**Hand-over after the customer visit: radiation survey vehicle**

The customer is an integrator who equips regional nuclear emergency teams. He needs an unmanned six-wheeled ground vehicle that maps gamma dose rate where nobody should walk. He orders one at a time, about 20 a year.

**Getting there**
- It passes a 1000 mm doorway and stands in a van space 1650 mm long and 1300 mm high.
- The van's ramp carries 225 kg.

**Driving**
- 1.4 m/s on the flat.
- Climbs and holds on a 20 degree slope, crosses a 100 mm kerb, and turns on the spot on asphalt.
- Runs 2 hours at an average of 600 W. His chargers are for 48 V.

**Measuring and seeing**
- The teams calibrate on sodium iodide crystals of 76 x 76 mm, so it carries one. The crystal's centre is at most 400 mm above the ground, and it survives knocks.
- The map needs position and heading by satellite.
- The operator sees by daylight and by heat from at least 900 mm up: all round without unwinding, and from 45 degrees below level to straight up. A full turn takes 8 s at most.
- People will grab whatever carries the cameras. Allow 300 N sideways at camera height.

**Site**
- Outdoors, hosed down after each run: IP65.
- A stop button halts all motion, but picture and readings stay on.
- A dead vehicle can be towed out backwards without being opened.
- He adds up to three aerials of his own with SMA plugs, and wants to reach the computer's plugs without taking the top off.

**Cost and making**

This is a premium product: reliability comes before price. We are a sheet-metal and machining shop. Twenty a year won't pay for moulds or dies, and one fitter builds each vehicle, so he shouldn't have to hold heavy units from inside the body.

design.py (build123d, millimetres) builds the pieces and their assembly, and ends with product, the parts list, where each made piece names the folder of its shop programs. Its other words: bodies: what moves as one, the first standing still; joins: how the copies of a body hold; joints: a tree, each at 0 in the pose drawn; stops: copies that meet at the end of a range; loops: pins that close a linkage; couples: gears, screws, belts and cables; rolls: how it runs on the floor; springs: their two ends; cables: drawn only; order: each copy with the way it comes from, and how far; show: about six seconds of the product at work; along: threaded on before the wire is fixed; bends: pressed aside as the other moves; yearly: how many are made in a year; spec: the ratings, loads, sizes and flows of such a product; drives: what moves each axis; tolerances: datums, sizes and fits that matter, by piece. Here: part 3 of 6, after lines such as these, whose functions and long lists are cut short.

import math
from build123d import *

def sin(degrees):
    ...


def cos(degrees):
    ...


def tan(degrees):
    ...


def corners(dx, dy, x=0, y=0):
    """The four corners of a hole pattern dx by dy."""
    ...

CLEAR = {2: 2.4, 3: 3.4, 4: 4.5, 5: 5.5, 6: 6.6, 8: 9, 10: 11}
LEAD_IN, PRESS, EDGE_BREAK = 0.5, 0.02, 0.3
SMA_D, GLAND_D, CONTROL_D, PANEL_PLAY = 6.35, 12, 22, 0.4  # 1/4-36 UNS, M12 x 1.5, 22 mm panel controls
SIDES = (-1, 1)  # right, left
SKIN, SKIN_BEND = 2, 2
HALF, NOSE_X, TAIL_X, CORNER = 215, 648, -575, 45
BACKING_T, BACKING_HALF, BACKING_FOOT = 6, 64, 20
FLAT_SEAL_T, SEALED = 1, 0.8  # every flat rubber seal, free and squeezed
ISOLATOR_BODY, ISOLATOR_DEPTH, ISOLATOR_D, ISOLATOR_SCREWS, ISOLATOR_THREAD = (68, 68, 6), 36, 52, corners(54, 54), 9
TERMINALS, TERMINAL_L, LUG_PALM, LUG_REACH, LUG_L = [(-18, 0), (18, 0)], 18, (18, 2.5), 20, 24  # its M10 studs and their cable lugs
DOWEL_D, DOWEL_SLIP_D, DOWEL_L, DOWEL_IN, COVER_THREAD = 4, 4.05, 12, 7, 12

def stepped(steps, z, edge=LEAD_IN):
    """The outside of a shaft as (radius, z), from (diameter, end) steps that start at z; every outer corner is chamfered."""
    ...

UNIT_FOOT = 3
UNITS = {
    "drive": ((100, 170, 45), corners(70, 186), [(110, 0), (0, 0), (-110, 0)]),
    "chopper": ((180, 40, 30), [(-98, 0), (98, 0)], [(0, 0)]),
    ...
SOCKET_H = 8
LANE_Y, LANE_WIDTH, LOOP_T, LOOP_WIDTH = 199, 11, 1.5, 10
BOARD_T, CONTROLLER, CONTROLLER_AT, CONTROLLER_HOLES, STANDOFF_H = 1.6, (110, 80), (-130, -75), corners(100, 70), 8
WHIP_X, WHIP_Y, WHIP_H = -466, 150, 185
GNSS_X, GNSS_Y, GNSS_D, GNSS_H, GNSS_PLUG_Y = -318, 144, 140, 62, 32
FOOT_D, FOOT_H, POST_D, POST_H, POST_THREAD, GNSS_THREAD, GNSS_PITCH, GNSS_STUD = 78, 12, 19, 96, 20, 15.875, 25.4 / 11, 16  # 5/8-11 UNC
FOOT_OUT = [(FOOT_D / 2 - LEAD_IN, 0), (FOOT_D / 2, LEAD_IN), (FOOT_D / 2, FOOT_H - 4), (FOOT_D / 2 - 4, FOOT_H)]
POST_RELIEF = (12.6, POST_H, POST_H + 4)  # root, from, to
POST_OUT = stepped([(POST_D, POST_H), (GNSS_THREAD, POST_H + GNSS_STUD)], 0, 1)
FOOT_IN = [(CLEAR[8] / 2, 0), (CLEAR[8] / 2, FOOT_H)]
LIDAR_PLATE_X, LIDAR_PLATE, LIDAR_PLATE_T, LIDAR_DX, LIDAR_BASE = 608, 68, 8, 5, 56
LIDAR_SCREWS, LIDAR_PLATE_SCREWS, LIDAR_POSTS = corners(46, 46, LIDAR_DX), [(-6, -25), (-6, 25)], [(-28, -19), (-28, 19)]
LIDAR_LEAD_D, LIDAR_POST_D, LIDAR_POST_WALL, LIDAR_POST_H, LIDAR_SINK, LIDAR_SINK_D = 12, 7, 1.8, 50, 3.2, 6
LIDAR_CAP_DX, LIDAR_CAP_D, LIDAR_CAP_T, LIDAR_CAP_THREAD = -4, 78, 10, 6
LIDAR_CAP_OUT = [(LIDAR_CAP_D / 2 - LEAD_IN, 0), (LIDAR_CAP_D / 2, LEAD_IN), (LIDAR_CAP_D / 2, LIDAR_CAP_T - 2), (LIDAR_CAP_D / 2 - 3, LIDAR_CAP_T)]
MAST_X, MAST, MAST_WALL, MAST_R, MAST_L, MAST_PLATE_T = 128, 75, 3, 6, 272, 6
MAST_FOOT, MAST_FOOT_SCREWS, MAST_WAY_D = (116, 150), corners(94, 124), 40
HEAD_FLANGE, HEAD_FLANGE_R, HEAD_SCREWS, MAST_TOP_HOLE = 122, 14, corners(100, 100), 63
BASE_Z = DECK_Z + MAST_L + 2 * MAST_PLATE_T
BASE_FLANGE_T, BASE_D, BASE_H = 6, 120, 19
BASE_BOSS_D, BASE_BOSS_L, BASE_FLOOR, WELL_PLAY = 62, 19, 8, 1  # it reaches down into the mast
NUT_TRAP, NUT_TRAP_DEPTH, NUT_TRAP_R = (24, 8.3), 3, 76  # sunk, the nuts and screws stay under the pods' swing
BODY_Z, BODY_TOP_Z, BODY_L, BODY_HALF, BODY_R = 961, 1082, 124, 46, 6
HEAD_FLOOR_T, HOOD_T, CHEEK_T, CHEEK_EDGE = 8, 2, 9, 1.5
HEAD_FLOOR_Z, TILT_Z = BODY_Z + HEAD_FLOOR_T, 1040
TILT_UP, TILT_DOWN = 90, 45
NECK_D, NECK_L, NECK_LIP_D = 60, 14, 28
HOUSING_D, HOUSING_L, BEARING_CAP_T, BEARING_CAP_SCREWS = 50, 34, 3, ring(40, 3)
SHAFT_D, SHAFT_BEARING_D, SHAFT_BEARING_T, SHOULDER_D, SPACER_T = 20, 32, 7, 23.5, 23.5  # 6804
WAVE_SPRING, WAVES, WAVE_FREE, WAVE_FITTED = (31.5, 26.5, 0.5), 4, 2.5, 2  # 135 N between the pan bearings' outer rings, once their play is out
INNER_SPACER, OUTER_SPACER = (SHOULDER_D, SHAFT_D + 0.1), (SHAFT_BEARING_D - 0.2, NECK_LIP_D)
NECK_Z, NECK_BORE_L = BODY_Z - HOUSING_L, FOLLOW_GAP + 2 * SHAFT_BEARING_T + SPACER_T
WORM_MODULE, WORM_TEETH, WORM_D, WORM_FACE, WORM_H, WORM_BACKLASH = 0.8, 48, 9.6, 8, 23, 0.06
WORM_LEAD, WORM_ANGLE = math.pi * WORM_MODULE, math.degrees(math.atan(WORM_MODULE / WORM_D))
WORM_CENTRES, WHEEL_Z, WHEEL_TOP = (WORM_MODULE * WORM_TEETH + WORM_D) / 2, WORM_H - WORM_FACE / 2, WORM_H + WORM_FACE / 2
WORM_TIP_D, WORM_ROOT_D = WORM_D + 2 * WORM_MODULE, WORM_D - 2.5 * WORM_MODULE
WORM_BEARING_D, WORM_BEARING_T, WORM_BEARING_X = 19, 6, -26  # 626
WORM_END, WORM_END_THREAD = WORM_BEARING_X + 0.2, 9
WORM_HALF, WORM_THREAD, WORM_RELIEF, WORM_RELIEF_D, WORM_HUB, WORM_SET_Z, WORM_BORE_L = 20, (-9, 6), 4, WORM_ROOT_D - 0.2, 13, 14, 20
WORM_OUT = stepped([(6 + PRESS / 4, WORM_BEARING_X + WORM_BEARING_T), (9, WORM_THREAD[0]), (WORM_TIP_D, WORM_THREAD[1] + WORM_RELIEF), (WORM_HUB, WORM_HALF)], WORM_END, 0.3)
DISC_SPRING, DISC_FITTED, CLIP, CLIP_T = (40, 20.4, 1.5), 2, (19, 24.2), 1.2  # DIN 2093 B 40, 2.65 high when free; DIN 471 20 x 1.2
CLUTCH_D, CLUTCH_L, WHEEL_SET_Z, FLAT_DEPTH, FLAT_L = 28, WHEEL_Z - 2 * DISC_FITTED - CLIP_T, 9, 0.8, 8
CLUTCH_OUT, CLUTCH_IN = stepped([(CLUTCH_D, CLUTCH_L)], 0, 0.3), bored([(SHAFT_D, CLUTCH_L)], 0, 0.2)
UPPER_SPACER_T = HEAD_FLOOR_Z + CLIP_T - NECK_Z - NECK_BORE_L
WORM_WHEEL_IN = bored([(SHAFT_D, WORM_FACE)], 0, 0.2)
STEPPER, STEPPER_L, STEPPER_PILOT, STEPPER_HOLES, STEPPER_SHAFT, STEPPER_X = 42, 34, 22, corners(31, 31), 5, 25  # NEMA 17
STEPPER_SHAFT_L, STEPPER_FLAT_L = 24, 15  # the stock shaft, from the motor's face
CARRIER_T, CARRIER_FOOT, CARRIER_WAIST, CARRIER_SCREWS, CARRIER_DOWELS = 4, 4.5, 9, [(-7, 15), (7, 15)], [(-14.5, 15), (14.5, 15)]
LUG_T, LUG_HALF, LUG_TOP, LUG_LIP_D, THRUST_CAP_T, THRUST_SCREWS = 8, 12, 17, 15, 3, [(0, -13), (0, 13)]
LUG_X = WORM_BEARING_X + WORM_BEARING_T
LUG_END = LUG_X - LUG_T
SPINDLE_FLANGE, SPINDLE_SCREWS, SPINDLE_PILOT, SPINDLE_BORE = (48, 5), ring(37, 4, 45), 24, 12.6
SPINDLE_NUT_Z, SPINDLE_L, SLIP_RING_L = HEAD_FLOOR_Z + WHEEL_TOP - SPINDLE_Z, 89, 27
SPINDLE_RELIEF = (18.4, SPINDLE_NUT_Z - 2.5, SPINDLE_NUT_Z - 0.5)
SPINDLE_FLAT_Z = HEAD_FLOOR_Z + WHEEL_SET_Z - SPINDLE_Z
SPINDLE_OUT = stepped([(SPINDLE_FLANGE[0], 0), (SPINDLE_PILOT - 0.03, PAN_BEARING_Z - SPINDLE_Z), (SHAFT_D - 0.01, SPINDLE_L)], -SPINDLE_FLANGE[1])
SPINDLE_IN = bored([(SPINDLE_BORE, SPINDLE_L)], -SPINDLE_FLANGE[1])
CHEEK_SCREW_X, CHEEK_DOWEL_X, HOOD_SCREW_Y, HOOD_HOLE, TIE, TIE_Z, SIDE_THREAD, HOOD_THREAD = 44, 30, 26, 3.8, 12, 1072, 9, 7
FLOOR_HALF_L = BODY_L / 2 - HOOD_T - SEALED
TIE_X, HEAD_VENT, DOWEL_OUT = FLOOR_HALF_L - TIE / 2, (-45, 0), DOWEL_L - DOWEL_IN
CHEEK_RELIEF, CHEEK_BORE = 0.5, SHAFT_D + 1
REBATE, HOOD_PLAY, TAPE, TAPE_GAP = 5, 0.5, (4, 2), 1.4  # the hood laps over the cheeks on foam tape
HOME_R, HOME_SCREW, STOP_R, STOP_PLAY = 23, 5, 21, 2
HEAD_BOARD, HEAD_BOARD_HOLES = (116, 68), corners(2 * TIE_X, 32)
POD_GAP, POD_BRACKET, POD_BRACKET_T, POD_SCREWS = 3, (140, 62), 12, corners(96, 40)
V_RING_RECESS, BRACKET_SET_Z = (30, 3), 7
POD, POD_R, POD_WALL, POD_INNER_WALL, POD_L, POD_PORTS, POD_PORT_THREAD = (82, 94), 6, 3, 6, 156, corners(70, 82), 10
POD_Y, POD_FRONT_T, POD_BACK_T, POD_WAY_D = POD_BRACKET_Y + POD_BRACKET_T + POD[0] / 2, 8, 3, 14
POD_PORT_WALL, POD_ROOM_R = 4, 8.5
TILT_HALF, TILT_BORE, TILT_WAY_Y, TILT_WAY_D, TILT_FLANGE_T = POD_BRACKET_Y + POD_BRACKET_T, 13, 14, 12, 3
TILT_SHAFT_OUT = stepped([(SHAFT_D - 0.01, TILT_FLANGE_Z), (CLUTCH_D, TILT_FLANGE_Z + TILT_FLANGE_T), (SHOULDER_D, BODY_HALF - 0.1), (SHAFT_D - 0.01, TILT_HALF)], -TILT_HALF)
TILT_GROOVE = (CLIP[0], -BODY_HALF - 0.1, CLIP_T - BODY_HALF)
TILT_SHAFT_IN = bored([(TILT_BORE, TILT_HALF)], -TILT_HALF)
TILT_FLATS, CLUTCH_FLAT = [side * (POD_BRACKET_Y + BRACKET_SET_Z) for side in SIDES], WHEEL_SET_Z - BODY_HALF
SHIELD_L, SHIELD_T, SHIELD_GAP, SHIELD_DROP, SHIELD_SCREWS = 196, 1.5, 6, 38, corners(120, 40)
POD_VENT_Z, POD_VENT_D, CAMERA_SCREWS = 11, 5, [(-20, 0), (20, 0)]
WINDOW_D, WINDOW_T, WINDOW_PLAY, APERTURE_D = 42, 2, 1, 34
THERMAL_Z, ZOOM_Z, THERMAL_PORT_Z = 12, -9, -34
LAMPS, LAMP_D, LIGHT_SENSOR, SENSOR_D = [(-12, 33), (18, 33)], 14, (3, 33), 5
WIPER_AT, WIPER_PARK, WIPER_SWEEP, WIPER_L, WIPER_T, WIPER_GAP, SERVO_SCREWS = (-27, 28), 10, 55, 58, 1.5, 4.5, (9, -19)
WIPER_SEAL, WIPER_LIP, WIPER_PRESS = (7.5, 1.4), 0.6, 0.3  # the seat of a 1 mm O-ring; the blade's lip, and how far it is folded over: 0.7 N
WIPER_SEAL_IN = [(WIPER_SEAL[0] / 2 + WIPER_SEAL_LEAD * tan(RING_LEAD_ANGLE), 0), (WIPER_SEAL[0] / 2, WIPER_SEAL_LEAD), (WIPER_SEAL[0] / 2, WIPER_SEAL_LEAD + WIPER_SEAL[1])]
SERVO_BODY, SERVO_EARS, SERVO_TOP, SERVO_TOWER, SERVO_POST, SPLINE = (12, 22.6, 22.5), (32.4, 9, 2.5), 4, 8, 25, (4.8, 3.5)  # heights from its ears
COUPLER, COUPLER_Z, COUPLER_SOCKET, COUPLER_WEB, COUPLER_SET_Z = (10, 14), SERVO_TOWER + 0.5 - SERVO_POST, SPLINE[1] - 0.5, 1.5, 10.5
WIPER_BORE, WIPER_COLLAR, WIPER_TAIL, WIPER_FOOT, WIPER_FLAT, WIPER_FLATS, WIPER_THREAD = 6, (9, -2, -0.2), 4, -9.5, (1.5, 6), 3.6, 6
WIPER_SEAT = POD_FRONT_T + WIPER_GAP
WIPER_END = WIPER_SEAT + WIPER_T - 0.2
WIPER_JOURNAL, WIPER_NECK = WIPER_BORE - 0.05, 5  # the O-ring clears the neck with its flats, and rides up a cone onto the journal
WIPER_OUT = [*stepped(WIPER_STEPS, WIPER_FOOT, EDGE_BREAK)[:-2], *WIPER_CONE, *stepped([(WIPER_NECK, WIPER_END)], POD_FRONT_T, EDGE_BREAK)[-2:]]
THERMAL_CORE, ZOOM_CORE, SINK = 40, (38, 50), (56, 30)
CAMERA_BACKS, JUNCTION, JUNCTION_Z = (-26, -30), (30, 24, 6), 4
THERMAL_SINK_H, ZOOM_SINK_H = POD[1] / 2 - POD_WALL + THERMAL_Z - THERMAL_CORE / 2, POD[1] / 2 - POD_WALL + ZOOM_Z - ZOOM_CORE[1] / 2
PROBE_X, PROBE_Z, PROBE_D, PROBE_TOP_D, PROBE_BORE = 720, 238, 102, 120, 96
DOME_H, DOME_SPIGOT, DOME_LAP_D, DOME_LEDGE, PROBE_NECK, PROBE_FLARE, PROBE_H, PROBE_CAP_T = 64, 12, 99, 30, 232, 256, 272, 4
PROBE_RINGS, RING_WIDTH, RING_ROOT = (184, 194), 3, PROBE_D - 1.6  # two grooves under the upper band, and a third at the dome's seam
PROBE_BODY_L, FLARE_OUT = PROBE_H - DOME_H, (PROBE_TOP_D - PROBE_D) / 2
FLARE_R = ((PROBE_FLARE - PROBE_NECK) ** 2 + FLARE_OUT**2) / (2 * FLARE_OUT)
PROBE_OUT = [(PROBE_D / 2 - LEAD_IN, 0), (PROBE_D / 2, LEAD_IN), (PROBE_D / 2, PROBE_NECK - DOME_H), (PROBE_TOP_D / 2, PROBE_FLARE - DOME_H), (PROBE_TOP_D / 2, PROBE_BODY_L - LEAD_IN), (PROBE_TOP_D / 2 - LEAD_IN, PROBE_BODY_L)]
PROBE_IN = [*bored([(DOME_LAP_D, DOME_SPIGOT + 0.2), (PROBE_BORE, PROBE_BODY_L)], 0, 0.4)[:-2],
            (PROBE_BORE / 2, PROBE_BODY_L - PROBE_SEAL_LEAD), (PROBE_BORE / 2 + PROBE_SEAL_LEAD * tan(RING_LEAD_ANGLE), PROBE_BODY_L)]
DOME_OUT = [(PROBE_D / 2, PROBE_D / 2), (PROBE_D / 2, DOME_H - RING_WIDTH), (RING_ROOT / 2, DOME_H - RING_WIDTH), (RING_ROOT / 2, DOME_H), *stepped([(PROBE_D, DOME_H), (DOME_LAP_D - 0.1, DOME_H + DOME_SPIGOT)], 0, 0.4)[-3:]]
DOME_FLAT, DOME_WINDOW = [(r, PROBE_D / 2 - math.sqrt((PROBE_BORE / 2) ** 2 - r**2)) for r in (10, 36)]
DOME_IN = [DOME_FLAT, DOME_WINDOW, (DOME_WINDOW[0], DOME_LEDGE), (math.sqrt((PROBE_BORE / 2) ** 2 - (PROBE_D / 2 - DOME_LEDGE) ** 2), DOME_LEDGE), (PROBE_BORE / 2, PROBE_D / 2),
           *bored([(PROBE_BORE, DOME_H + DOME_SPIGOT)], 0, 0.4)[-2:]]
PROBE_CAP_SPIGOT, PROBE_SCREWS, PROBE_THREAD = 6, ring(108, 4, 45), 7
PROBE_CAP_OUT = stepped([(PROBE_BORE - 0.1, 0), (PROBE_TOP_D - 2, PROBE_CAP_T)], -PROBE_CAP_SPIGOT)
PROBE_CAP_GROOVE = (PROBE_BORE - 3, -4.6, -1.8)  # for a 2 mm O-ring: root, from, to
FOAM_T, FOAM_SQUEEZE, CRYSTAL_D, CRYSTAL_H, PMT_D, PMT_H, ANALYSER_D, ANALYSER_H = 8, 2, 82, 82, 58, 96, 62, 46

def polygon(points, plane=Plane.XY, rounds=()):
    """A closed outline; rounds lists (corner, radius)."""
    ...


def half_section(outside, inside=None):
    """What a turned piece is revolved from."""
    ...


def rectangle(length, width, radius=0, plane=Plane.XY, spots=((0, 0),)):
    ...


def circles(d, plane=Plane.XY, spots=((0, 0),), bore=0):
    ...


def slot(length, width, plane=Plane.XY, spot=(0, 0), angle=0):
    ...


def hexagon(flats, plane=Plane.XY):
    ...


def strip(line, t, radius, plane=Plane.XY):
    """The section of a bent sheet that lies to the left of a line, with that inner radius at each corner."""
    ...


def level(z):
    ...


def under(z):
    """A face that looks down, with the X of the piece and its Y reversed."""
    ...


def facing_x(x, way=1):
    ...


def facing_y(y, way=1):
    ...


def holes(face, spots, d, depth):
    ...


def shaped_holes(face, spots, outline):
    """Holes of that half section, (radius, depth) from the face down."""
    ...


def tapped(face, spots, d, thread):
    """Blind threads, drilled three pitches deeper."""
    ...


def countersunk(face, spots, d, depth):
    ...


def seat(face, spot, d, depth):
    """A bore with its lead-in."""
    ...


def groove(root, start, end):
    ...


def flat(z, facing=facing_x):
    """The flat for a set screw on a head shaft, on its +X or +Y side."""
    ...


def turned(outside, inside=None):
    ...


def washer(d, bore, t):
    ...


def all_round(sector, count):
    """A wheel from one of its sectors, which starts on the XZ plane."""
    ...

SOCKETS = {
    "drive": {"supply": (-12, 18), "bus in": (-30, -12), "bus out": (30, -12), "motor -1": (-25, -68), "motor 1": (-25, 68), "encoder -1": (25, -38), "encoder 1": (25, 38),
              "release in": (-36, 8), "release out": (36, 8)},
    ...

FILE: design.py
def unit(kind, fins=0):
    """A boxed unit on its foot plate, with cooling fins along two sides and keyed sockets on top."""
    (length, width, height), fixings, _ = UNITS[kind]
    foot = [max(size, 2 * max(abs(p[k]) for p in fixings) + 12) for k, size in enumerate((length, width))]
    with BuildPart() as part:
        extrude(rectangle(*foot, 2), UNIT_FOOT)
        extrude(rectangle(length, width, 3), height)
        if fins:
            with BuildSketch(level(UNIT_FOOT + 3)):
                with GridLocations((length - 20) / (fins - 1), width, fins, 2):
                    Rectangle(5, 8)
            extrude(amount=height, mode=Mode.SUBTRACT)
        extrude(rectangle(14, 12, 0, level(height), list(SOCKETS[kind].values())), SOCKET_H)
        holes(level(UNIT_FOOT), fixings, CLEAR[4], UNIT_FOOT)
    return part.part


def wire_saddle(room):
    """Stands on the wall at Z = 0; the leads run through it along X."""
    stand = HALF - SKIN - LANE_Y
    with BuildPart() as part:
        extrude(rectangle(2 * LOOP_WIDTH, room + 2 * LOOP_T, 2), LOOP_T)
        extrude(rectangle(LOOP_WIDTH, 2 * LOOP_T, spots=[(0, side * room / 4) for side in SIDES]), stand)
        extrude(rectangle(room + 2 * LOOP_T, LANE_WIDTH + 2 * LOOP_T, 1 + LOOP_T, Plane.YZ, [(0, stand)]), LOOP_WIDTH / 2, both=True)
        extrude(rectangle(room, LANE_WIDTH, 1, Plane.YZ, [(0, stand)]), LOOP_WIDTH / 2, both=True, mode=Mode.SUBTRACT)
    return part.part


def board(size, fixings):
    with BuildPart() as part:
        extrude(rectangle(*size, 3), BOARD_T)
        holes(level(BOARD_T), fixings, 3.2, BOARD_T)
    return part.part


def make_controller_board():
    return board(CONTROLLER, CONTROLLER_HOLES)


CONTROL_BACK = 40


def panel_control(front):
    """A 22 mm panel unit: its body behind Z = 0, and that half section before it."""
    return turned([(9, -CONTROL_BACK), (9, -14), (CONTROL_D / 2, -14), (CONTROL_D / 2, 0), *front])


def make_stop_button():
    return panel_control([(15, 0), (15, 8), (10, 9), (10, 17), (20, 18), (20, 24), (16, 28), (6, 30)])


def make_start_button():
    return panel_control([(14, 0), (14, 1.5), (12, 3), (8, 3), (8, 2)])


def capped_socket():
    return panel_control([(16, 0), (16, 3), (13, 3), (13, 6), (15, 6), (15, 20), (13, 22)])


def make_isolator():
    """Its body lies behind the panel, on +Z, with a barrier between its studs; only boss and handle stand outside."""
    with BuildPart() as part:
        extrude(rectangle(*ISOLATOR_BODY), ISOLATOR_DEPTH)
        revolve(half_section([(20, -17), (20, -11), (ISOLATOR_D / 2, -9), (ISOLATOR_D / 2, 0)]), Axis.Z)
        extrude(slot(44, 10, level(-17)), -14)
        extrude(circles(10, level(ISOLATOR_DEPTH), TERMINALS), TERMINAL_L)
        extrude(rectangle(3, 56, 1, level(ISOLATOR_DEPTH)), LUG_L)
        holes(under(0), ISOLATOR_SCREWS, 5, ISOLATOR_THREAD)
    return part.part


def make_isolator_seal():
    with BuildPart() as part:
        extrude(rectangle(*ISOLATOR_BODY), FLAT_SEAL_T)
        holes(level(FLAT_SEAL_T), [(0, 0)], ISOLATOR_D + 2 * PANEL_PLAY, FLAT_SEAL_T)
        holes(level(FLAT_SEAL_T), ISOLATOR_SCREWS, CLEAR[5], FLAT_SEAL_T)
    return part.part


def make_cable_lug():
    """Its barrel stands square to its palm, on +Y."""
    width, t = LUG_PALM
    with BuildPart() as part:
        extrude(circles(width), t)
        extrude(polygon([(-width / 2, 0), (width / 2, 0), (4, LUG_REACH), (-4, LUG_REACH)]), t)
        extrude(circles(10, spots=[(0, LUG_REACH)]), LUG_L)
        holes(level(t), [(0, 0)], 10.5, t)
    return part.part


def make_hull_vent():
    return turned([(GLAND_D / 2, -10), (GLAND_D / 2, 0), (8.5, 0), (8.5, 5), (6, 7)])


# ======== Deck fittings
def make_sma_socket():
    with BuildPart() as part:
        extrude(hexagon(9), 2.5)
        extrude(circles(SMA_D, level(-9)), 19)
    return part.part


def make_whip():
    with BuildPart() as part:
        revolve(half_section([(5, 0), (6.5, 2), (6.5, 30), (5.5, 34), (5.5, WHIP_H - 5), (4, WHIP_H - 3)]), Axis.Z)
        holes(under(0), [(0, 0)], SMA_D, 8)
    return part.part


def make_sma_cap():
    with BuildPart() as part:
        revolve(half_section(stepped([(9, 13)], 0, 1)), Axis.Z)
        holes(under(0), [(0, 0)], SMA_D, 8)
    return part.part


def make_gland():
    with BuildPart() as part:
        revolve(half_section([(6, -8), (6, 0), (7, 0), (7, 3.5), (6, 3.5), (6, 5.5), (8.35, 5.5), (8.35, 16), (7.9, 17.2), (6, 22)]), Axis.Z)
        extrude(hexagon(15), 3.5)
        holes(level(22), [(0, 0)], 6, 30)
    return part.part


def make_antenna_foot():
    return turned(FOOT_OUT, FOOT_IN)


def make_antenna_post():
    """Tapped M8 below, the surveyors' 5/8-11 on top."""
    with BuildPart() as part:
        revolve(half_section(POST_OUT), Axis.Z)
        groove(*POST_RELIEF)
        tapped(under(0), [(0, 0)], 8, POST_THREAD)
    return part.part


def make_gnss_antenna():
    r = GNSS_D / 2
    with BuildPart() as part:
        with BuildSketch(Plane.XZ):
            with BuildLine():
                Polyline((0, 0), (17, 0), (24, 8), (48, 17), (r - 6, 20), (r - 1, 26), (r - 1, 31), (r, 31), (r, 37))
                ThreePointArc((r, 37), (r - 3, 43), (r - 10, 48))
                RadiusArc((r - 10, 48), (0, GNSS_H), -140)
                Line((0, GNSS_H), (0, 0))
            make_face()
        revolve(axis=Axis.Z)
        extrude(circles(14, level(-14), [(0, GNSS_PLUG_Y)]), 28)
        holes(under(0), [(0, 0)], GNSS_THREAD, GNSS_STUD + 2)
    return part.part


def make_lidar_plate():
    with BuildPart() as part:
        extrude(rectangle(LIDAR_PLATE, LIDAR_PLATE, 5), LIDAR_PLATE_T)
        top = level(LIDAR_PLATE_T)
        holes(top, LIDAR_SCREWS, 3, LIDAR_PLATE_T)
        holes(top, LIDAR_PLATE_SCREWS, 4, LIDAR_PLATE_T)
        holes(top, [(0, 0)], LIDAR_LEAD_D, LIDAR_PLATE_T)
        holes(top, LIDAR_POSTS, CLEAR[3], LIDAR_PLATE_T)
        holes(level(LIDAR_SINK), LIDAR_POSTS, LIDAR_SINK_D, LIDAR_SINK)
    return part.part


def make_lidar():
    with BuildPart() as part:
        extrude(rectangle(LIDAR_BASE, LIDAR_BASE, 5), 15)
        holes(level(15), corners(50, 50), 14, 11)
        revolve(half_section([(23, 15), (23, 18), (21, 18), (21, 40), (19, 42)]), Axis.Z)
        holes(level(4), corners(46, 46), CLEAR[3], 4)
    return part.part


def make_lead_grommet():
    """Lines the lid and the lidar's plate, and grips the lead"""
    r, height = LIDAR_LEAD_D / 2 + 0.2, SKIN + LIDAR_PLATE_T - 1
    return turned([(r + 2, -2), (r + 2, 0), (r, 0), (r, height - 1), (r - 1, height)], [(1.9, -2), (1.9, height)])


def make_cap_post():
    return washer(LIDAR_POST_D, LIDAR_POST_D - 2 * LIDAR_POST_WALL, LIDAR_POST_H)


LIDAR_CAP_HOLES = [(x - LIDAR_CAP_DX, y) for x, y in LIDAR_POSTS]


def make_rain_cap():
    with BuildPart() as part:
        revolve(half_section(LIDAR_CAP_OUT), Axis.Z)
        tapped(under(0), LIDAR_CAP_HOLES, 3, LIDAR_CAP_THREAD)
    return part.part


# ======== Mast
def make_mast_tube():
    with BuildPart() as part:
        extrude(rectangle(MAST, MAST, MAST_R), MAST_L)
        extrude(rectangle(MAST - 2 * MAST_WALL, MAST - 2 * MAST_WALL, MAST_R - MAST_WALL), MAST_L, mode=Mode.SUBTRACT)
    return part.part


def make_mast_foot():
    with BuildPart() as part:
        extrude(rectangle(*MAST_FOOT, 8), MAST_PLATE_T)
        holes(level(MAST_PLATE_T), MAST_FOOT_SCREWS, CLEAR[6], MAST_PLATE_T)
        holes(level(MAST_PLATE_T), [(0, 0)], MAST_WAY_D, MAST_PLATE_T)
    return part.part


def make_mast_grommet():
    """Lines the doubler and grips the mast's four leads, so that they don't hang on the slip ring; slit, so that their plugs pass"""
    r = MAST_WAY_D / 2 + 0.2
    return turned([(r + 3, -2), (r + 3, 0), (r, 0), (r, BACKING_T - 1), (r - 1, BACKING_T)], [(7, -2), (4.8, 0), (4.8, BACKING_T)])


def make_mast_top():
    with BuildPart() as part:
        extrude(rectangle(HEAD_FLANGE, HEAD_FLANGE, HEAD_FLANGE_R), MAST_PLATE_T)
        holes(level(MAST_PLATE_T), HEAD_SCREWS, CLEAR[5], MAST_PLATE_T)
        holes(level(MAST_PLATE_T), [(0, 0)], MAST_TOP_HOLE, MAST_PLATE_T)
    return part.part


# ======== Pan-tilt head
NECK_WELL, HOUSING_WELL = (NECK_D + 2 * WELL_PLAY, BASE_Z + BASE_H - BODY_Z + NECK_L + WELL_PLAY), (HOUSING_D + 2 * WELL_PLAY, BASE_H + BASE_BOSS_L - BASE_FLOOR)


def nut_traps():
    """Open to the flange's corners, so that they drain."""
    with BuildSketch(level(BASE_FLANGE_T)) as sketch:
        with PolarLocations(NUT_TRAP_R, len(HEAD_SCREWS), 45):
            SlotOverall(*NUT_TRAP)
    return sketch.sketch


def make_pan_base():
    with BuildPart() as part:
        extrude(rectangle(HEAD_FLANGE, HEAD_FLANGE, HEAD_FLANGE_R), BASE_FLANGE_T)
        extrude(circles(BASE_D), BASE_H)
        extrude(circles(BASE_BOSS_D), -BASE_BOSS_L)
        for well in (NECK_WELL, HOUSING_WELL):
            holes(level(BASE_H), [(0, 0)], *well)
        seat(under(-BASE_BOSS_L), (0, 0), SPINDLE_PILOT, BASE_FLOOR)
        holes(under(-BASE_BOSS_L), SPINDLE_SCREWS, 4, BASE_FLOOR)
        holes(level(BASE_FLANGE_T), HEAD_SCREWS, CLEAR[5], BASE_FLANGE_T)
        extrude(nut_traps(), -NUT_TRAP_DEPTH, mode=Mode.SUBTRACT)
    return part.part


def make_spindle():
    """Stands still and carries the pan wheel; M20 x 1 at the top."""
    with BuildPart() as part:
        revolve(half_section(SPINDLE_OUT, SPINDLE_IN), Axis.Z)
        groove(*SPINDLE_RELIEF)
        flat(SPINDLE_FLAT_Z)
        holes(Plane.XY, SPINDLE_SCREWS, CLEAR[4], SPINDLE_FLANGE[1])
    return part.part


def make_spindle_nut():
    """Sets the pan clutch, and is then locked by its set screw."""
    with BuildPart() as part:
        revolve(half_section([(16, 0), (16, 5), (15, 6)], [(SHAFT_D / 2, 0), (SHAFT_D / 2, 6)]), Axis.Z)
        with BuildSketch():
            with PolarLocations(16, 4, 45):
                Rectangle(4, 4)
        extrude(amount=6, mode=Mode.SUBTRACT)
        holes(facing_x(16), [(0, 3)], 3, 16)
    return part.part


def make_inner_spacer():
    return washer(*INNER_SPACER, SPACER_T)


def make_outer_spacer():
    return washer(*OUTER_SPACER, SPACER_T - WAVE_FITTED)


def make_upper_spacer():
    return washer(*INNER_SPACER, UPPER_SPACER_T)


def make_wave_spring():
    """At its free height, about its middle plane."""
    d, bore, t = WAVE_SPRING
    steps = 8
    with BuildPart() as wave:
        for k in range(steps + 1):
            with BuildSketch(Plane.XZ.rotated((0, 0, 360 / WAVES * k / steps))):
                with Locations(((d + bore) / 4, (WAVE_FREE - t) / 2 * cos(360 * k / steps))):
                    Rectangle((d - bore) / 2, t)
        loft(ruled=True)
    return all_round(wave.part, WAVES)


def make_clutch_collar():
    """Fast on its shaft. The black set screw in its bright rim is the one mark that the home switch sees, so home stays true when the clutch has slipped."""
    with BuildPart() as part:
        revolve(half_section(CLUTCH_OUT, CLUTCH_IN), Axis.Z)
        holes(facing_x(CLUTCH_D / 2), [(0, WHEEL_SET_Z - CLIP_T)], 5, CLUTCH_D / 2)
    return part.part


def make_disc_spring():
    """As fitted, with its inner edge on Z = 0."""
    d, bore, t = DISC_SPRING
    land = 0.6
    return turned([(bore / 2 + land, 0), (d / 2, DISC_FITTED - t), (d / 2, DISC_FITTED)], [(bore / 2, 0), (bore / 2, t), (d / 2 - land, DISC_FITTED)])


def make_retaining_ring():
    with BuildPart() as part:
        extrude(circles(CLIP[1], bore=CLIP[0]), CLIP_T)
        extrude(rectangle(CLIP[1], 2, spots=[(CLIP[1] / 2, 0)]), CLIP_T, mode=Mode.SUBTRACT)
    return part.part


def make_bearing_cap():
    with BuildPart() as part:
        extrude(circles(HOUSING_D, bore=NECK_LIP_D), BEARING_CAP_T)
        countersunk(under(0), BEARING_CAP_SCREWS, 3, BEARING_CAP_T)
    return part.part


PAN_CARRIER_SCREWS, PAN_CARRIER_DOWELS = ([(x, WORM_CENTRES + y) for x, y in spots] for spots in (CARRIER_SCREWS, CARRIER_DOWELS))
PAN_HOME = (0, -HOME_R)

def make_head_floor():
    """Its neck holds both pan bearings: the upper one pressed in, the lower one free to follow the wave spring; the cap only keeps the head from lifting off."""
    middle = HEAD_FLOOR_T / 2
    with BuildPart() as part:
        extrude(rectangle(2 * FLOOR_HALF_L, 2 * BODY_HALF), HEAD_FLOOR_T)
        extrude(circles(NECK_D), -NECK_L)
        extrude(circles(HOUSING_D), -HOUSING_L)
        seat(under(-HOUSING_L), (0, 0), SHAFT_BEARING_D, NECK_BORE_L - SHAFT_BEARING_T)
        holes(under(-HOUSING_L), [(0, 0)], SHAFT_BEARING_D - PRESS, NECK_BORE_L)
        holes(level(HEAD_FLOOR_T), [(0, 0)], NECK_LIP_D, HEAD_FLOOR_T)
        tapped(under(-HOUSING_L), BEARING_CAP_SCREWS, 3, HOOD_THREAD)
        holes(level(HEAD_FLOOR_T), PAN_CARRIER_SCREWS, 4, HEAD_FLOOR_T)
        holes(level(HEAD_FLOOR_T), PAN_CARRIER_DOWELS, DOWEL_D, DOWEL_OUT + 1)
        holes(level(HEAD_FLOOR_T), [HEAD_VENT], POD_VENT_D, HEAD_FLOOR_T)
        tapped(level(HEAD_FLOOR_T), [(HOME_SCREW, PAN_HOME[1])], 3, HOOD_THREAD)
        for side in SIDES:
            tapped(facing_y(side * BODY_HALF, side), [(way * CHEEK_SCREW_X, middle) for way in SIDES], 4, SIDE_THREAD)
            holes(facing_y(side * BODY_HALF, side), [(way * CHEEK_DOWEL_X, middle) for way in SIDES], DOWEL_D, DOWEL_IN + 1)
            tapped(facing_x(side * FLOOR_HALF_L, side), [(way * HOOD_SCREW_Y, middle) for way in SIDES], 3, HOOD_THREAD)
    return part.part


CHEEK_SCREWS = [(way * x, z - TILT_Z) for x, z in ((CHEEK_SCREW_X, BODY_Z + HEAD_FLOOR_T / 2), (TIE_X, TIE_Z)) for way in SIDES]
CHEEK_DOWELS = [(way * CHEEK_DOWEL_X, BODY_Z + HEAD_FLOOR_T / 2 - TILT_Z) for way in SIDES]
TILT_CARRIER_SCREWS, TILT_CARRIER_DOWELS = ([(x, -WORM_CENTRES - y) for x, y in spots] for spots in (CARRIER_SCREWS, CARRIER_DOWELS))
TILT_HOME_SCREW, STOP_PIN = (-HOME_R, HOME_SCREW), (0, STOP_R)


def hood_section(outer, inner, low, high, over=0, plane=Plane.XY):
    """The U over front, top and back of the head, between two depths under its surface; over carries it outward."""
    x, top = BODY_L / 2 - outer + over, high - outer + over
    return strip([(x, low), (x, top), (-x, top), (-x, low)], inner - outer + over, BODY_R - inner, plane)


def cheek(driven):
    """About the tilt axis, from the inner face outward; the right one carries the tilt drive and the stop pin."""
    x, low, high = BODY_L / 2, BODY_Z - TILT_Z, BODY_TOP_Z - TILT_Z
    outline = [(-x, low), (x, low), (x, high), (-x, high)]
    with BuildPart() as part:
        extrude(polygon(outline, rounds=[(p, BODY_R) for p in outline]), CHEEK_T)
        chamfer(part.edges().group_by(Axis.Z)[-1], CHEEK_EDGE)
        extrude(hood_section(0, HOOD_T + TAPE_GAP, low, high, 1), REBATE, mode=Mode.SUBTRACT)
        seat(under(0), (0, 0), SHAFT_BEARING_D - PRESS, SHAFT_BEARING_T)
        holes(level(CHEEK_T), [(0, 0)], CHEEK_BORE, CHEEK_T)
        holes(under(0), [(0, 0)], NECK_LIP_D, SHAFT_BEARING_T + CHEEK_RELIEF)
        holes(level(CHEEK_T), CHEEK_SCREWS, CLEAR[4], CHEEK_T)
        holes(level(DOWEL_OUT + 1), CHEEK_DOWELS, DOWEL_SLIP_D, DOWEL_OUT + 1)
        if driven:
            holes(level(DOWEL_OUT + 1), TILT_CARRIER_DOWELS, DOWEL_D, DOWEL_OUT + 1)
            holes(level(CHEEK_T), TILT_CARRIER_SCREWS + [STOP_PIN], 4, CHEEK_T)
            holes(level(CHEEK_T), [TILT_HOME_SCREW], 3, CHEEK_T)
    return part.part


def make_right_cheek():
    return cheek(True)


def make_left_cheek():
    return cheek(False)


TIE_BOARD_SCREWS = [(0, y) for y in sorted({y for _, y in HEAD_BOARD_HOLES})]


def make_tie_bar():
    with BuildPart() as part:
        Box(TIE, 2 * BODY_HALF, TIE)
        for side in SIDES:
            tapped(facing_y(side * BODY_HALF, side), [(0, 0)], 4, SIDE_THREAD)
        holes(facing_x(TIE / 2), [(way * HOOD_SCREW_Y, 0) for way in SIDES], 3, TIE)
        holes(level(TIE / 2), TIE_BOARD_SCREWS, 3, TIE)
    return part.part


HOOD_SCREWS = [(way * HOOD_SCREW_Y, z - BODY_Z) for z in (BODY_Z + HEAD_FLOOR_T / 2, TIE_Z) for way in SIDES]


def make_hood():
    """Its ends lap over the floor's edges and drip off below them."""
    with BuildPart() as part:
        extrude(hood_section(0, HOOD_T, -1, BODY_TOP_Z - BODY_Z, plane=Plane.XZ), BODY_HALF + REBATE - HOOD_PLAY, both=True)
        holes(facing_x(BODY_L / 2), HOOD_SCREWS, HOOD_HOLE, BODY_L)
    return part.part


def make_hood_seal():
    floor = HOOD_T + TAPE_GAP
    with BuildPart() as part:
        extrude(hood_section(floor - TAPE[1], floor, BODY_Z + 1 - TILT_Z, BODY_TOP_Z - TILT_Z), TAPE[0])
    return part.part


def make_hood_gasket():
    """Between the hood and a floor edge or tie bar, from cheek to cheek and round the hood's screws"""
    with BuildPart() as part:
        extrude(rectangle(2 * BODY_HALF, HEAD_FLOOR_T), FLAT_SEAL_T)
        holes(level(FLAT_SEAL_T), [(way * HOOD_SCREW_Y, 0) for way in SIDES], CLEAR[3], FLAT_SEAL_T)
    return part.part


def make_worm_carrier():
    """About the worm's middle, the motor on +X and the wheel on -Y. The bearing in the lug takes the worm's thrust both ways."""
    half = STEPPER / 2
    waist = [(LUG_X + 6, -CARRIER_WAIST), (STEPPER_X - CARRIER_T, -CARRIER_WAIST)]
    foot = [(LUG_END, -LUG_HALF), (LUG_X, -LUG_HALF), *waist, (STEPPER_X - CARRIER_T, -half), (STEPPER_X, -half), (STEPPER_X, half), (LUG_END, half)]
    with BuildPart() as part:
        extrude(polygon(foot, level(-WORM_H), [(p, 5.5) for p in waist]), CARRIER_FOOT)
        extrude(rectangle(CARRIER_T, STEPPER, 0, level(-WORM_H), [(STEPPER_X - CARRIER_T / 2, 0)]), WORM_H + half)
        extrude(rectangle(LUG_T, 2 * LUG_HALF, 0, level(-WORM_H), [(LUG_X - LUG_T / 2, 0)]), WORM_H + LUG_TOP)
        seat(facing_x(STEPPER_X), (0, 0), STEPPER_PILOT, CARRIER_T)
        holes(facing_x(STEPPER_X), STEPPER_HOLES, CLEAR[3], CARRIER_T)
        seat(facing_x(LUG_X), (0, 0), WORM_BEARING_D, WORM_BEARING_T)
        holes(facing_x(LUG_X), [(0, 0)], LUG_LIP_D, LUG_T)
        holes(facing_x(LUG_X), THRUST_SCREWS, CLEAR[3], LUG_T)
        holes(level(CARRIER_FOOT - WORM_H), CARRIER_SCREWS, CLEAR[4], CARRIER_FOOT)
        holes(level(CARRIER_FOOT - WORM_H), CARRIER_DOWELS, DOWEL_SLIP_D, CARRIER_FOOT)
    return part.part


def make_thrust_cap():
    with BuildPart() as part:
        extrude(slot(2 * LUG_TOP + 2, 2 * LUG_HALF - 2, angle=90), THRUST_CAP_T)
        holes(level(THRUST_CAP_T), [(0, 0)], LUG_LIP_D, THRUST_CAP_T)
        holes(level(THRUST_CAP_T), THRUST_SCREWS, 3, THRUST_CAP_T)
    return part.part


WORM_GAP = WORM_LEAD / 2 + WORM_BACKLASH - 2.5 * WORM_MODULE * tan(20)
WORM_START, WORM_TURNS, WORM_RUN_IN = -5 * WORM_LEAD, 8, -16


def make_worm():
    """Module 0.8, one start, right hand; it runs in synthetic gear grease, and locks itself at rest."""
    root, tip = WORM_ROOT_D / 2, WORM_TIP_D / 2 + 0.2
    wide = WORM_GAP / 2 + (tip - root) * tan(20)
    gap = polygon([(root, -WORM_GAP / 2), (tip, -wide), (tip, wide), (root, WORM_GAP / 2)], Plane.XZ)
    turn = Solid.sweep(gap.face(), Wire([Edge.make_helix(WORM_LEAD, WORM_LEAD, root)]), is_frenet=True)
    with BuildPart() as part:
        revolve(half_section(WORM_OUT), Axis.Z)
        groove(WORM_RELIEF_D, WORM_RUN_IN, WORM_THREAD[0])
        groove(WORM_RELIEF_D, WORM_THREAD[1], WORM_THREAD[1] + WORM_RELIEF)
        for end, way in zip(WORM_THREAD, (1, -1)):
            revolve(polygon([(WORM_RELIEF_D / 2, end), (tip, end), (tip, end + way * (tip - WORM_RELIEF_D / 2))], Plane.XZ), Axis.Z, mode=Mode.SUBTRACT)
        for k in range(WORM_TURNS):
            add(Pos(0, 0, WORM_START + k * WORM_LEAD) * turn, mode=Mode.SUBTRACT)
        seat(level(WORM_HALF), (0, 0), STEPPER_SHAFT, WORM_BORE_L)
        tapped(under(WORM_END), [(0, 0)], 3, WORM_END_THREAD)
        holes(facing_x(WORM_HUB / 2), [(0, WORM_SET_Z)], 3, WORM_HUB / 2)
    return part.part


def make_worm_wheel():
    """48 teeth, with a tooth on +X at half its face; hobbed straight through, and run in on its worm to bed the flanks"""
    r = WORM_MODULE * WORM_TEETH / 2
    base, tip, root = r * cos(20), r + WORM_MODULE, r - 1.25 * WORM_MODULE
    involute = lambda radius: math.degrees(math.tan(math.acos(base / radius)) - math.acos(base / radius))
    half = lambda radius: 90 / WORM_TEETH + involute(r) - involute(radius)
    twist = math.degrees(WORM_FACE * tan(WORM_ANGLE) / r)
    on = lambda radius, angle: (radius * cos(angle - twist / 2), radius * sin(angle - twist / 2))
    with BuildLine() as tooth:
        ThreePointArc(*[on(radius, -half(radius)) for radius in (root, r, tip)])
        Line(on(tip, -half(tip)), on(tip, half(tip)))
        ThreePointArc(*[on(radius, half(radius)) for radius in (tip, r, root)])
        Line(on(root, half(root)), on(root, 360 / WORM_TEETH - half(root)))
    teeth = Face(Wire([edge.rotate(Axis.Z, 360 * k / WORM_TEETH) for k in range(WORM_TEETH) for edge in tooth.edges()]))
    with BuildPart() as part:
        add(Solid.extrude_linear_with_rotation(teeth, (0, 0, 0), (0, 0, WORM_FACE), twist))
        revolve(half_section(WORM_WHEEL_IN), Axis.Z, mode=Mode.SUBTRACT)
    return part.part


def make_stepper_case():
    with BuildPart() as part:
        for start, end, corner in ((0, 8, 3), (8, 25, 6), (25, STEPPER_L, 3)):
            with BuildSketch(level(-start)) as plate:
                Rectangle(STEPPER, STEPPER)
                chamfer(plate.vertices(), corner)
            extrude(amount=start - end)
        extrude(circles(STEPPER_PILOT - 0.03), 2)
        extrude(rectangle(6, 16, 0, level(-STEPPER_L), [(STEPPER / 2 + 3, 0)]), 8)
        holes(Plane.XY, STEPPER_HOLES, 3, 5)
        shaped_holes(level(2), [(0, 0)], [(2.52, 0), (2.52, 9), (11.2, 9), (11.2, 28), (2.52, 28), (2.52, 34)])
    return part.part


def make_stepper_rotor():
    with BuildPart() as part:
        revolve(half_section(stepped([(STEPPER_SHAFT - 0.01, -25.5), (22, -7.5), (STEPPER_SHAFT - 0.01, STEPPER_SHAFT_L)], -31, 0.3)), Axis.Z)
        extrude(rectangle(6, STEPPER_FLAT_L, 0, facing_x(2), [(0, STEPPER_SHAFT_L - STEPPER_FLAT_L / 2)]), 1, mode=Mode.SUBTRACT)
    return part.part


HOME_SWITCH = (18, 8, 12)


def make_home_switch():
    """Sees the set screw of the clutch collar, which faces it when the cameras look level and straight ahead."""
    with BuildPart() as part:
        extrude(rectangle(*HOME_SWITCH[:2], 1), HOME_SWITCH[2])
        holes(level(HOME_SWITCH[2]), [(HOME_SCREW, 0)], CLEAR[3], HOME_SWITCH[2])
    return part.part


def make_slip_ring_case():
    return turned([(6.25, -SLIP_RING_L), (6.25, 0), (9, 0), (9, 2)], [(2.53, -SLIP_RING_L), (2.53, -16.03), (4.53, -16.03), (4.53, -1.97), (2.53, -1.97), (2.53, 2)])


def make_slip_ring_rotor():
    return turned([(2.5, -18), (2.5, -16), (4.5, -16), (4.5, -2), (2.5, -2), (2.5, 6)])


def make_head_board():
    return board(HEAD_BOARD, HEAD_BOARD_HOLES)


def make_tilt_shaft():
    """Hollow, with a window that the plugs of the camera leads pass."""
    with BuildPart() as part:
        revolve(half_section(TILT_SHAFT_OUT, TILT_SHAFT_IN), Axis.Z)
        groove(*TILT_GROOVE)
        for z in TILT_FLATS:
            flat(z)
        flat(CLUTCH_FLAT, facing_y)
        holes(facing_x(SHOULDER_D / 2), [(0, TILT_WAY_Y)], TILT_WAY_D, SHOULDER_D / 2)
    return part.part


def v_ring(shaft, wall, width):
    """As fitted, with its lip on Z = 0 and drawn 0.3 into that face."""
    r, out = shaft / 2 - 0.3, shaft / 2 + wall
    return turned([(out, -0.3), (out, 0.3), (r + 2, 0.4 * width), (out, 0.4 * width), (out - 1, width)], [(out - 0.8, -0.3), (r, 0.35 * width), (r, width)])


STOP_ARC, STOP_SLOT_DEPTH = (90 - TILT_UP - STOP_PLAY, TILT_UP + TILT_DOWN + 2 * STOP_PLAY), 4
BRACKET_SINK, BRACKET_SINK_D = 10, 6


def stop_slot():
    with BuildSketch() as sketch:
        with BuildLine():
            arc = CenterArc((0, 0), STOP_R, *STOP_ARC)
        SlotArc(arc, DOWEL_D + 0.6)
    return sketch.sketch


def make_pod_bracket():
    """Z = 0 faces the cheek. The arc slot is the tilt stop."""
    with BuildPart() as part:
        extrude(rectangle(*POD_BRACKET, 6), POD_BRACKET_T)
        holes(under(0), [(0, 0)], *V_RING_RECESS)
        seat(under(V_RING_RECESS[1]), (0, 0), SHAFT_D, POD_BRACKET_T)
        countersunk(under(0), POD_SCREWS, 4, POD_BRACKET_T)
        extrude(stop_slot(), STOP_SLOT_DEPTH, dir=(0, 0, 1), mode=Mode.SUBTRACT)
        shaped_holes(facing_y(-POD_BRACKET[1] / 2, -1), [(0, BRACKET_SET_Z)], [(BRACKET_SINK_D / 2, 0), (BRACKET_SINK_D / 2, BRACKET_SINK), (2.5, BRACKET_SINK + 0.3), (2.5, POD_BRACKET[1] / 2)])
    return part.part


def pod_room():
    """The inside of the shell, with metal left in its corners for the screws; the thick wall is on +X."""
    width, across = POD[0] - POD_WALL - POD_INNER_WALL, sum(POD_PORTS[-1]) * math.sqrt(2) - 2 * POD_PORT_WALL
    with BuildSketch() as sketch:
        with Locations(((POD_WALL - POD_INNER_WALL) / 2, 0)):
            Rectangle(width, POD[1] - 2 * POD_WALL)
        Rectangle(across, across, rotation=45, mode=Mode.INTERSECT)
        fillet(sketch.vertices(), POD_ROOM_R)
    return sketch.sketch


def make_pod_shell():
    """Along Z, with Y up and the tilt axis along X."""
    with BuildPart() as part:
        extrude(rectangle(*POD, POD_R), POD_L / 2, both=True)
        extrude(pod_room(), POD_L / 2, both=True, mode=Mode.SUBTRACT)
        for face in (level(POD_L / 2), under(-POD_L / 2)):
            tapped(face, POD_PORTS, 3, POD_PORT_THREAD)
        holes(facing_x(POD[0] / 2), [(y, z) for z, y in POD_SCREWS], 4, POD_INNER_WALL)
        holes(facing_x(POD[0] / 2), [(0, 0)], POD_WAY_D, POD_INNER_WALL)
        holes(facing_x(-POD[0] / 2, -1), [(-POD_VENT_Z, 0)], POD_VENT_D, POD_WALL)
        holes(facing_y(POD[1] / 2), [(x, z) for z, x in SHIELD_SCREWS], 3, POD_WALL)
        holes(facing_y(-POD[1] / 2, -1), [(x, z) for z, x in CAMERA_SCREWS], CLEAR[3], POD_WALL)
    return part.part


def make_pod_gasket():
    with BuildPart() as part:
        extrude(rectangle(*POD, POD_R), FLAT_SEAL_T)
        extrude(pod_room(), FLAT_SEAL_T, mode=Mode.SUBTRACT)
        holes(level(FLAT_SEAL_T), POD_PORTS, CLEAR[3], FLAT_SEAL_T)
    return part.part


def pod_plate(t):
    extrude(rectangle(*POD, POD_R), t)
    countersunk(level(t), POD_PORTS, 3, t)


def window_seat(z):
    holes(level(POD_FRONT_T), [(0, z)], APERTURE_D, POD_FRONT_T)
    holes(level(POD_FRONT_T), [(0, z)], WINDOW_D + 2 * WINDOW_PLAY, WINDOW_T)


def make_pod_back():
    with BuildPart() as part:
        pod_plate(POD_BACK_T)
    return part.part


def make_thermal_front():
    with BuildPart() as part:
        pod_plate(POD_FRONT_T)
        window_seat(THERMAL_Z)
        holes(level(POD_FRONT_T), [(0, THERMAL_PORT_Z)], SENSOR_D, POD_FRONT_T)
    return part.part


SERVO_HOLES, SERVO_THREAD = [(WIPER_AT[0], WIPER_AT[1] + z) for z in SERVO_SCREWS], 5


def make_zoom_front():
    with BuildPart() as part:
        pod_plate(POD_FRONT_T)
        window_seat(ZOOM_Z)
        holes(level(POD_FRONT_T), LAMPS, LAMP_D, POD_FRONT_T)
        holes(level(POD_FRONT_T), [LIGHT_SENSOR], SENSOR_D, POD_FRONT_T)
        holes(level(POD_FRONT_T), [WIPER_AT], WIPER_BORE, POD_FRONT_T)
        shaped_holes(under(0), [(WIPER_AT[0], -WIPER_AT[1])], WIPER_SEAL_IN)
        tapped(under(0), [(x, -y) for x, y in SERVO_HOLES], 2, SERVO_THREAD)
    return part.part


def disc(d, t):
    with BuildPart() as part:
        extrude(circles(d), t)
    return part.part


def make_sunshield():
    x = POD[0] / 2 + 2 * SHIELD_T
    with BuildPart() as part:
        extrude(strip([(x, -SHIELD_DROP + SHIELD_T), (x, SHIELD_T), (3 - POD[0] / 2, SHIELD_T)], SHIELD_T, 4, Plane.YZ), SHIELD_L / 2, both=True)
        fillet(part.edges().filter_by(Axis.Y).group_by(Axis.Z)[0], 14)
        fillet(part.edges().filter_by(Axis.Z).group_by(Axis.Y)[0], 5)
        holes(level(SHIELD_T), SHIELD_SCREWS, CLEAR[3], SHIELD_T)
    return part.part


def camera_sink(height):
    """Leads the core's heat into the shell."""
    with BuildPart() as part:
        extrude(rectangle(*SINK), height)
        holes(level(height), CAMERA_SCREWS, CLEAR[3], height)
    return part.part


def make_thermal_camera_block():
    return camera_sink(THERMAL_SINK_H)


def make_zoom_camera_block():
    return camera_sink(ZOOM_SINK_H)


def camera(width, height, back, front, lens_d):
    """Along X, standing on Z = 0."""
    with BuildPart() as part:
        extrude(rectangle(width, height, 3, facing_x(back), [(0, height / 2)]), front - back)
        extrude(circles(lens_d, facing_x(front), [(0, height / 2)]), POD_L / 2 - 2 - front)
        holes(facing_x(POD_L / 2 - 2), [(0, height / 2)], lens_d - 6, 3)
        holes(under(0), CAMERA_SCREWS, 3, 8)
    return part.part


def make_thermal_camera():
    return camera(THERMAL_CORE, THERMAL_CORE, CAMERA_BACKS[0], 30, 38)


def make_zoom_camera():
    return camera(*ZOOM_CORE, CAMERA_BACKS[1], 50, 36)


def make_pod_junction():
    """The pod's lead, camera, lamps, sensor and wiper plug into it; it is reached with the pod's back off"""
    with BuildPart() as part:
        extrude(rectangle(*JUNCTION[:2], 2), JUNCTION[2] - 2)
        extrude(rectangle(JUNCTION[0] - 4, 5, spots=[(0, -JUNCTION_Z)]), JUNCTION[2])
    return part.part


def make_pod_vent():
    return turned([(2.5, -5), (2.5, 0), (5, 0), (5, 3), (3.5, 4)])


def make_servo_case():
    """About its output, with the face of its two ears on Z = 0."""
    middle = (0, sum(SERVO_SCREWS) / 2)
    with BuildPart() as part:
        extrude(rectangle(*SERVO_BODY[:2], 1, level(SERVO_TOP), [middle]), -SERVO_BODY[2])
        extrude(slot(*SERVO_EARS[:2], spot=middle, angle=90), -SERVO_EARS[2])
        extrude(circles(SERVO_BODY[0] - 0.4), SERVO_TOWER)
        holes(Plane.XY, [(0, y) for y in SERVO_SCREWS], CLEAR[2], SERVO_EARS[2])
        holes(level(SERVO_TOWER), [(0, 0)], SPLINE[0] + 0.06, SERVO_TOWER)
    return part.part


def make_servo_output():
    """Its spline is drawn without teeth"""
    with BuildPart() as part:
        extrude(circles(SPLINE[0]), SERVO_TOWER + SPLINE[1])
        holes(level(SERVO_TOWER + SPLINE[1]), [(0, 0)], 2, WIPER_THREAD)
    return part.part


def make_wiper_coupler():
    """The horn screw draws it onto the servo's spline, and a set screw holds the spindle."""
    with BuildPart() as part:
        revolve(half_section(stepped([COUPLER], 0, 0.3)), Axis.Z)
        holes(under(0), [(0, 0)], SPLINE[0], COUPLER_SOCKET)
        holes(under(0), [(0, 0)], 2.2, COUPLER[1])
        holes(under(COUPLER_SOCKET + COUPLER_WEB), [(0, 0)], WIPER_TAIL, COUPLER[1])
        holes(facing_x(COUPLER[0] / 2), [(0, COUPLER_SET_Z)], 3, COUPLER[0] / 2)
    return part.part


def make_wiper_spindle():
    """Runs greased in the pod's front; the step on its collar shuts the O-ring's seat. One flat takes the coupler's set screw, two the arm"""
    with BuildPart() as part:
        revolve(half_section(WIPER_OUT), Axis.Z)
        extrude(rectangle(2, 6, 0, level(WIPER_SEAT), [(side * (WIPER_FLATS / 2 + 1), 0) for side in SIDES]), WIPER_T, mode=Mode.SUBTRACT)
        extrude(rectangle(2, 6, 0, level(WIPER_FOOT), [(WIPER_FLAT[0] + 1, 0)]), WIPER_FLAT[1], mode=Mode.SUBTRACT)
        tapped(level(WIPER_END), [(0, 0)], 2, WIPER_THREAD)
    return part.part


def make_wiper_arm():
    with BuildPart() as part:
        extrude(slot(WIPER_L + 9, 9, spot=(0, -WIPER_L / 2), angle=90), WIPER_T)
        with BuildSketch():
            Circle(WIPER_NECK / 2 + 0.1)
            Rectangle(WIPER_FLATS + 0.2, 6, mode=Mode.INTERSECT)
        extrude(amount=WIPER_T, mode=Mode.SUBTRACT)
    return part.part


def make_wiper_blade():
    with BuildPart() as part:
        for width, start, end in ((WIPER_LIP, -WIPER_PRESS, WIPER_GAP), (4, WIPER_GAP - 0.7, WIPER_GAP)):
            extrude(rectangle(width, 44, 0, level(start), [(0, 22 - WIPER_L)]), end - start)
    return part.part


# ======== Probe and cage
def make_probe_dome():
    r = PROBE_D / 2
    with BuildPart() as part:
        with BuildSketch(Plane.XZ):
            with BuildLine():
                RadiusArc((0, 0), (r, r), -r)
                Polyline(*DOME_OUT, *DOME_IN[:3:-1])
                RadiusArc(DOME_IN[4], DOME_IN[3], PROBE_BORE / 2)
                Polyline(*DOME_IN[3:0:-1])
                RadiusArc(DOME_WINDOW, DOME_FLAT, PROBE_BORE / 2)
                Polyline(DOME_FLAT, (0, DOME_FLAT[1]), (0, 0))
            make_face()
        revolve(axis=Axis.Z)
    return part.part


def make_probe_body():
    with BuildPart() as part:
        with BuildSketch(Plane.XZ):
            with BuildLine():
                RadiusArc(*PROBE_OUT[2:4], -FLARE_R)
                Polyline(*PROBE_OUT[3:], *PROBE_IN[::-1], *PROBE_OUT[:3])
            make_face()
        revolve(axis=Axis.Z)
        for z in PROBE_RINGS:
            groove(RING_ROOT, z - DOME_H, z - DOME_H + RING_WIDTH)
            chamfer(part.edges().filter_by(GeomType.CIRCLE).filter_by_position(Axis.Z, z - DOME_H - 1, z - DOME_H + RING_WIDTH + 1).group_by(SortBy.RADIUS)[-1], EDGE_BREAK)
        tapped(level(PROBE_BODY_L), PROBE_SCREWS, 3, PROBE_THREAD)
    return part.part


def make_probe_cap():
    with BuildPart() as part:
        revolve(half_section(PROBE_CAP_OUT), Axis.Z)
        groove(*PROBE_CAP_GROOVE)
        holes(level(PROBE_CAP_T), [(0, 0)], GLAND_D, PROBE_CAP_T + PROBE_CAP_SPIGOT)
        countersunk(level(PROBE_CAP_T), PROBE_SCREWS, 3, PROBE_CAP_T)
    return part.part


def make_scintillator():
    """The canned crystal and its photomultiplier"""
    return turned([(CRYSTAL_D / 2, 0), (CRYSTAL_D / 2, CRYSTAL_H), (PMT_D / 2, CRYSTAL_H + 14), (PMT_D / 2, CRYSTAL_H + PMT_H - 12), (22, CRYSTAL_H + PMT_H - 12), (22, CRYSTAL_H + PMT_H)])
